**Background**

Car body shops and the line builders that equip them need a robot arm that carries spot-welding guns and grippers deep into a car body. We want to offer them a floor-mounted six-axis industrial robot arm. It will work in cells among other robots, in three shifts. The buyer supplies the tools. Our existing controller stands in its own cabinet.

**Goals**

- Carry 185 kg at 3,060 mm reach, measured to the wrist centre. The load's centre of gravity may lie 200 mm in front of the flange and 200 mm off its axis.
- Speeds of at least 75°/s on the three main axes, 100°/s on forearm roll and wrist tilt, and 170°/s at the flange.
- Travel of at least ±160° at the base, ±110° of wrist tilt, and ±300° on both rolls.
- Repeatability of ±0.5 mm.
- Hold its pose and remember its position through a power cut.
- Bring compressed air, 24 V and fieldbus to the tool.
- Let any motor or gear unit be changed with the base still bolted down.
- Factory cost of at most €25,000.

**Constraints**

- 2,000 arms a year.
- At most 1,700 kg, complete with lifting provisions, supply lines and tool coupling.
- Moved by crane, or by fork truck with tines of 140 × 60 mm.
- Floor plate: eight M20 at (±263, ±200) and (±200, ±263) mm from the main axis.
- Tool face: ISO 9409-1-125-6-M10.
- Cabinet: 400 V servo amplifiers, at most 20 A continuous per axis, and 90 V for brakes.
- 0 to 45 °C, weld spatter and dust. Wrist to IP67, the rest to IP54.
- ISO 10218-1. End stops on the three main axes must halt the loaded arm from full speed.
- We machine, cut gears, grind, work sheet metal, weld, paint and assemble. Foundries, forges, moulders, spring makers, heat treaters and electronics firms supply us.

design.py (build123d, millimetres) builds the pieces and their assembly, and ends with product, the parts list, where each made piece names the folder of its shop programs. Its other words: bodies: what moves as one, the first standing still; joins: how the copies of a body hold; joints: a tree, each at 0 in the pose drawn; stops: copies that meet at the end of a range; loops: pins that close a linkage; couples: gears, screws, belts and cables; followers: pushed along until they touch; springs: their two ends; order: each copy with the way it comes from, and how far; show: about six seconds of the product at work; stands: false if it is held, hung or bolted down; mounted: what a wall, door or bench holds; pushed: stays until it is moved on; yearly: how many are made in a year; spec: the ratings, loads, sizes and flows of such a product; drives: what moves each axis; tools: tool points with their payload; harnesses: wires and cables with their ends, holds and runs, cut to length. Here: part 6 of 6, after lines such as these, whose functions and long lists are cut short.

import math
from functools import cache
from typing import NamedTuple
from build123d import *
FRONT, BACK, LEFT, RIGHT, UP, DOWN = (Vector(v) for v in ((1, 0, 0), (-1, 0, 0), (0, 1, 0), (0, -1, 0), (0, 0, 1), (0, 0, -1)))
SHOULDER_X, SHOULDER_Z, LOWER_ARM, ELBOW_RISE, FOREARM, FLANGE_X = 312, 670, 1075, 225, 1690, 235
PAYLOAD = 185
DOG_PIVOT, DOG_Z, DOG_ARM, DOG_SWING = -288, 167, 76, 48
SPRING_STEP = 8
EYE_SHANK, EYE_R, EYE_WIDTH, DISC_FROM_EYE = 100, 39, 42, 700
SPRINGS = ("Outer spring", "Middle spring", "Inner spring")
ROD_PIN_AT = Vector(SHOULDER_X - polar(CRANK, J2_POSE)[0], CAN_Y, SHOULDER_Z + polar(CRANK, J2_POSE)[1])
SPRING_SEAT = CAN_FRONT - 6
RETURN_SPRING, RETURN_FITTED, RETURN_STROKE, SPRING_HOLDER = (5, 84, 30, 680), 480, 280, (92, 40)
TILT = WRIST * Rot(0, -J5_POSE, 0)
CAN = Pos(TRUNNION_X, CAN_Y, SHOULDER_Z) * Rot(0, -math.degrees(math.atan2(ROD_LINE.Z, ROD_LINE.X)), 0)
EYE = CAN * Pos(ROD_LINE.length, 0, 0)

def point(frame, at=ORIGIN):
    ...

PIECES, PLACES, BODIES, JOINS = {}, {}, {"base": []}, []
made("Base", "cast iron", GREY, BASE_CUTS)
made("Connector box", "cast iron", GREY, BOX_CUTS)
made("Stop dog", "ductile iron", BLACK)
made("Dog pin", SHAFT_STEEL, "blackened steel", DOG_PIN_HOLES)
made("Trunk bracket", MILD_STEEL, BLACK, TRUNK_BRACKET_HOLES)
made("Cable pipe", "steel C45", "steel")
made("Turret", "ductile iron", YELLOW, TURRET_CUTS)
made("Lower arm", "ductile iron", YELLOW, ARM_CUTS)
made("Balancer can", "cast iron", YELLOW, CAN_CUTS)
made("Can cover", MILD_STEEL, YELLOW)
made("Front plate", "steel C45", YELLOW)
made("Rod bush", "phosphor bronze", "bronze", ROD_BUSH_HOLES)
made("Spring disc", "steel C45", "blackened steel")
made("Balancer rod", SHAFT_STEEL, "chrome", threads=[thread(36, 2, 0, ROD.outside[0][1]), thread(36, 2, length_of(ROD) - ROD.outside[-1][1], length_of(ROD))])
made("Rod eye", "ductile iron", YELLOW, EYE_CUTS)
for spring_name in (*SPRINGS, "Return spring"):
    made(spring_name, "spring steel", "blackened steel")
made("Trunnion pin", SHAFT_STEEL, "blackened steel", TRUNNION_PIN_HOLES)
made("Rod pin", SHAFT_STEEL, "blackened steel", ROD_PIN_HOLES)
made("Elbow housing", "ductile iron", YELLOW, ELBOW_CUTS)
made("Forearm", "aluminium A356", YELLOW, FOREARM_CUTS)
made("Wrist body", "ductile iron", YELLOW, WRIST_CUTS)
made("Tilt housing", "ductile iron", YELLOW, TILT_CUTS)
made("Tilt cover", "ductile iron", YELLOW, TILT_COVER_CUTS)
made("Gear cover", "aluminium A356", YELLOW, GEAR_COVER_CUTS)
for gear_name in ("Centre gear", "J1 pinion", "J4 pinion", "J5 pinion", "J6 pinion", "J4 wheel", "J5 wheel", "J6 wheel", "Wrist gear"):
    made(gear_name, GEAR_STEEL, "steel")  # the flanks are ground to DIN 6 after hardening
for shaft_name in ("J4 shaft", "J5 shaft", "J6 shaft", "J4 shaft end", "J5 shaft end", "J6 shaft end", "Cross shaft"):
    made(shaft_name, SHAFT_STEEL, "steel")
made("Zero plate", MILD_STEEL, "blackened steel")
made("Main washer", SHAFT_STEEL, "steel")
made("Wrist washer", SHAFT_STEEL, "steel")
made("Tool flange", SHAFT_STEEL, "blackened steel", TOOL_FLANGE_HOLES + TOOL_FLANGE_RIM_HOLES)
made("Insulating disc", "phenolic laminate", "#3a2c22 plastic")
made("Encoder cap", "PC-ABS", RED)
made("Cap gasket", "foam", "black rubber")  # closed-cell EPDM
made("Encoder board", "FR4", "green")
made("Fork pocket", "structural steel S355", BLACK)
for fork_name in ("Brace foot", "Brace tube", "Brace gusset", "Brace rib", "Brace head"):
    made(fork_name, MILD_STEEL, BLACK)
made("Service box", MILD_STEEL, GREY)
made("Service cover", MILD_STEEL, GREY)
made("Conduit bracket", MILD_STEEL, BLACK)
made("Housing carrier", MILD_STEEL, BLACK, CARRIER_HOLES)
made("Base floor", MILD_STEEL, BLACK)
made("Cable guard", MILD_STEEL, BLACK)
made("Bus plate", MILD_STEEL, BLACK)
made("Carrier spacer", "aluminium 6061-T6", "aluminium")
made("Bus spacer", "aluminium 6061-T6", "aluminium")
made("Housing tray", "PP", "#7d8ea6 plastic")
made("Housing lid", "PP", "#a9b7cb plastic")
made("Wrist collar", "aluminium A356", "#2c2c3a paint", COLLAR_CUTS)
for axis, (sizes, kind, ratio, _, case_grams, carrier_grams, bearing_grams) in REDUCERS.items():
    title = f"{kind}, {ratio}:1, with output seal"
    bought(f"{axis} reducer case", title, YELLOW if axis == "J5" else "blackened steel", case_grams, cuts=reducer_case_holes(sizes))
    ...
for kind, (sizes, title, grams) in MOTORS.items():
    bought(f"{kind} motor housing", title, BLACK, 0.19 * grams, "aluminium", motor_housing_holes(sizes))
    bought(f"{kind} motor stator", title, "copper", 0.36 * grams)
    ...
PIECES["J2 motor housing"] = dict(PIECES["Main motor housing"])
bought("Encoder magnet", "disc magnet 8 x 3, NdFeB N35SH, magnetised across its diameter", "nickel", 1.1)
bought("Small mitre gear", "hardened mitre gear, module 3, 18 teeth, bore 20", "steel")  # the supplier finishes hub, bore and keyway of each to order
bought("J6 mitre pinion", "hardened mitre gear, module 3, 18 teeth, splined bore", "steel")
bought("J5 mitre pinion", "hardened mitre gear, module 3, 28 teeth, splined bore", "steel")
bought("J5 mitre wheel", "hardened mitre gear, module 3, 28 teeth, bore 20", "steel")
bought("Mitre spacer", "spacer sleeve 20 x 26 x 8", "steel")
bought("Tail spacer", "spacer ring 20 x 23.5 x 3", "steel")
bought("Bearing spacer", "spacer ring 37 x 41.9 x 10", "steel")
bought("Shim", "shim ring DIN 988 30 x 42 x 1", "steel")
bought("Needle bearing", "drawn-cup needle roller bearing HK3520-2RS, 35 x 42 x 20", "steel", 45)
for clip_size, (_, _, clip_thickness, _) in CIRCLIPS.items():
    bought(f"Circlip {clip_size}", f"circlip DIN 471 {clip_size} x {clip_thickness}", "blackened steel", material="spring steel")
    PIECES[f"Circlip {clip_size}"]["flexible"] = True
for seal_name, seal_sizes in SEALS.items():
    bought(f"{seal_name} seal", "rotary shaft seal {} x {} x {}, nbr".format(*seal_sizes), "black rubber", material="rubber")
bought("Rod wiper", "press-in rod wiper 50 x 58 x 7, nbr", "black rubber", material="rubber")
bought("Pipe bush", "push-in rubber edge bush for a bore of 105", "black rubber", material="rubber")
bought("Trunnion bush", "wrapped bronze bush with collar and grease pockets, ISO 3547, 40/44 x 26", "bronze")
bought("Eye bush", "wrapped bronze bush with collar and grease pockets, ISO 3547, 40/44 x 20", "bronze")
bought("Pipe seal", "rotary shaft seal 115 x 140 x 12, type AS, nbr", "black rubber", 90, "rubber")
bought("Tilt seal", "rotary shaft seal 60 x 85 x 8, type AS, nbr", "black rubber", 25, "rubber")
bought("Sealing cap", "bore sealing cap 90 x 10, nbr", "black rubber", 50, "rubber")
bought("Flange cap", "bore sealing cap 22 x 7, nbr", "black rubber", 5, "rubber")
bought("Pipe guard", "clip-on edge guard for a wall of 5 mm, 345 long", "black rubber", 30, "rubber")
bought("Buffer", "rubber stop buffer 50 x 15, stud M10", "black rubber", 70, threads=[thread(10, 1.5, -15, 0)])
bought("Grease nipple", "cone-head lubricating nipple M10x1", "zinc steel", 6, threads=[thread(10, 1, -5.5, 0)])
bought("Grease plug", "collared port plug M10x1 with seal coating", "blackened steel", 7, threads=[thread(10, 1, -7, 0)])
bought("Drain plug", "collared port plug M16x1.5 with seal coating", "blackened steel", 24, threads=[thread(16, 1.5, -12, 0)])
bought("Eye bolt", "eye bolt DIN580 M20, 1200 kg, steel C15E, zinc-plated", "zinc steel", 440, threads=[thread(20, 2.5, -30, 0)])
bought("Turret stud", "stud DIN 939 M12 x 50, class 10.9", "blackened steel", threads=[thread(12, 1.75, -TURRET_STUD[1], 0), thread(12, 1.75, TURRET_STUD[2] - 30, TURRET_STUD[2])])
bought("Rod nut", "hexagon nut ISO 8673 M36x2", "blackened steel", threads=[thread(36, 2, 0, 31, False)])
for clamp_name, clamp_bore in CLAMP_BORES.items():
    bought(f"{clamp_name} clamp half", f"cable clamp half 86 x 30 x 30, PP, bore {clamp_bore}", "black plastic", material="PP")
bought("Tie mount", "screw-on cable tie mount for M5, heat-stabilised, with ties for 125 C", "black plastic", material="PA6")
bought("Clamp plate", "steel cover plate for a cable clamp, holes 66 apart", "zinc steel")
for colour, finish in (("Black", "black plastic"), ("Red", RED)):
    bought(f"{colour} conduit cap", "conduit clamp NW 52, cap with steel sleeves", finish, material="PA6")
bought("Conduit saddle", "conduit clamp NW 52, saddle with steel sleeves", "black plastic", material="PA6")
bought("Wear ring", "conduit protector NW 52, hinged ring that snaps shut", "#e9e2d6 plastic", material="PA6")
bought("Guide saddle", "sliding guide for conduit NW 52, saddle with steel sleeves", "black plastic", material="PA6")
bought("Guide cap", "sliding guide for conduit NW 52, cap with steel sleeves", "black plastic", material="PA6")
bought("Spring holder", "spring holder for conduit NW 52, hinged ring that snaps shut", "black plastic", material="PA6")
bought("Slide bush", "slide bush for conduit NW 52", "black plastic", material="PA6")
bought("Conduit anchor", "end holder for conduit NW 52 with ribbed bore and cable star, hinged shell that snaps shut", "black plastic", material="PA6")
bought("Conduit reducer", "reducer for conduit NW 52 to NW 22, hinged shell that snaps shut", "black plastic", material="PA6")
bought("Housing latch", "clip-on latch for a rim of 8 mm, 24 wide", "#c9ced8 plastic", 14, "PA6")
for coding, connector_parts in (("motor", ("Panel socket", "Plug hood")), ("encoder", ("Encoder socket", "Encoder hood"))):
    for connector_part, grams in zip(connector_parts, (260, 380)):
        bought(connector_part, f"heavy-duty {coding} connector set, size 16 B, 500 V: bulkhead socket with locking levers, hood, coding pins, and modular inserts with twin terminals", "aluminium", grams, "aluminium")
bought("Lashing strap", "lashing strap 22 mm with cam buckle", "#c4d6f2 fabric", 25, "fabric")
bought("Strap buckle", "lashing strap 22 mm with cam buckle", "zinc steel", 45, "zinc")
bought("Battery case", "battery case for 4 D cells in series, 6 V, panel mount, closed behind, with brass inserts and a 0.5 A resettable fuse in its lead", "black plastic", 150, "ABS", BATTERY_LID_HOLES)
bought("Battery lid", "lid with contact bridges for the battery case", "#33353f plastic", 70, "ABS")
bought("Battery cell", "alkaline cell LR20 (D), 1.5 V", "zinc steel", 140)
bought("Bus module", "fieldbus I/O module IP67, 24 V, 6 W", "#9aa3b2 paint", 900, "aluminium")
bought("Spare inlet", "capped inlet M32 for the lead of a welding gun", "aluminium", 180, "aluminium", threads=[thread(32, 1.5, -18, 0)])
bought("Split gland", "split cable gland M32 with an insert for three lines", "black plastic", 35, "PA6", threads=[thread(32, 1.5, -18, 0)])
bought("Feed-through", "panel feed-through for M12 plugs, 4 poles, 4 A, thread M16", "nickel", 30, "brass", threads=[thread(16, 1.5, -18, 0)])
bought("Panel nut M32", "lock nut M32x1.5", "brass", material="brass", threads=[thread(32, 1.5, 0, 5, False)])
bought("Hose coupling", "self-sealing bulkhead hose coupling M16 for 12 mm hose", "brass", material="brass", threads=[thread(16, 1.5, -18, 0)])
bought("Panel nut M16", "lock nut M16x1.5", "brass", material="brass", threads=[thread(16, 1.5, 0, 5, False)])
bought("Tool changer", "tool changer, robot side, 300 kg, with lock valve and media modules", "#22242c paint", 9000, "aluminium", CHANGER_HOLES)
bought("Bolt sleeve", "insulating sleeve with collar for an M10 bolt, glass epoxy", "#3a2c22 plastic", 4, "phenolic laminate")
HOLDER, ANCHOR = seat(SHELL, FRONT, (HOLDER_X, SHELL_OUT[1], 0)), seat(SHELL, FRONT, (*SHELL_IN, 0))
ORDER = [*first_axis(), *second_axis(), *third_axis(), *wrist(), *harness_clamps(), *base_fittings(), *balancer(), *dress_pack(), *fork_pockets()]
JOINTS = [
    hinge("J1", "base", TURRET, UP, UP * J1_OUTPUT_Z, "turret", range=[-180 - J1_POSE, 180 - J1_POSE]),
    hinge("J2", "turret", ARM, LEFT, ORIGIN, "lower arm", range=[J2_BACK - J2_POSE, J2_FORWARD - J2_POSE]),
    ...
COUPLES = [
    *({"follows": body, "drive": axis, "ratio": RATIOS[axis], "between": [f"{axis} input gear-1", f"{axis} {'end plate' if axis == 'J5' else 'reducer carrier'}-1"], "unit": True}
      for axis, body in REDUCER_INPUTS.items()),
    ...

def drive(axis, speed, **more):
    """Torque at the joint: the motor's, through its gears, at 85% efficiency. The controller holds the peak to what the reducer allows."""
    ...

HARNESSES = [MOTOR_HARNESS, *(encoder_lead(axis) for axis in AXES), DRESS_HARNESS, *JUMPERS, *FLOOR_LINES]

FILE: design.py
product = {
    "name": "Six-axis industrial robot arm, 185 kg, 3,060 mm reach",
    "yearly": 2000,
    "pieces": PIECES,
    "bodies": BODIES,
    "joins": JOINS,
    "joints": JOINTS,
    "couples": COUPLES,
    "loops": [{"between": ["balancer rod", "lower arm"], "at": ROD_PIN_AT, "axis": LEFT}],
    "followers": [{"joint": "stop dog", "between": ["Stop dog-1", "Turret-1"], "pushed": True}],
    # The controller ends each axis's travel; the dog of J1 and the buffers of J2 and J3 stand 2 degrees further on.
    "stops": [{"joint": "stop dog", "at": side * DOG_SWING, "between": ["Stop dog-1", "Base-1"]} for side in (-1, 1)]
             + [{"joint": "conduit", "at": at, "between": ["Spring holder-1", "Housing tray-1"]} for at in (0, RETURN_STROKE)],
    "springs": [{"copy": f"{name}-1", "from": ["balancer can", point(CAN, FRONT * (SPRING_SEAT - k * SPRING_STEP))], "to": ["balancer rod", point(EYE, BACK * (DISC_FROM_EYE - k * SPRING_STEP))]}
                for k, name in enumerate(SPRINGS)] + [{"copy": "Return spring-1", "from": ["forearm", point(HOLDER, UP * RETURN_FITTED)], "to": ["conduit", point(HOLDER)]}],
    "drives": [drive("J1", 95), drive("J2", 85), drive("J3", 88), drive("J4", 120), drive("J5", 120, **{"with": "J4"}), drive("J6", 190, **{"with": "J5"})],  # J6 also with J4
    "tools": [{"on": "Tool flange-1", "at": point(TILT, FRONT * FLANGE_X), "payload_kg": PAYLOAD}],
    "harnesses": HARNESSES,
    "order": ORDER,
    "show": [{"move": {"J2": 25, "J3": 45, "J4": -75, "J5": -95}, "seconds": 1.2},
             {"move": {"J1": 60, "J2": 60, "J3": 60, "J5": -160, "J6": 90}, "seconds": 1.4},
             {"move": {"J2": 30, "J3": 55, "J5": -185}, "seconds": 1},
             {"move": {"J1": -45, "J2": 55, "J3": 70, "J4": 40, "J5": -45, "J6": -120}, "seconds": 1.7},
             {"move": {"J1": 0, "J2": 0, "J3": 0, "J4": 0, "J5": 0, "J6": 0}, "seconds": 1.3}],
    "stands": False,
    "mounted": ["Base-1"],  # by eight M20 bolts that belong to the floor plate
    "spec": {"mates": [["Tool flange-1", "PCD 125"]], "grams": 1290000 + 90000},
}
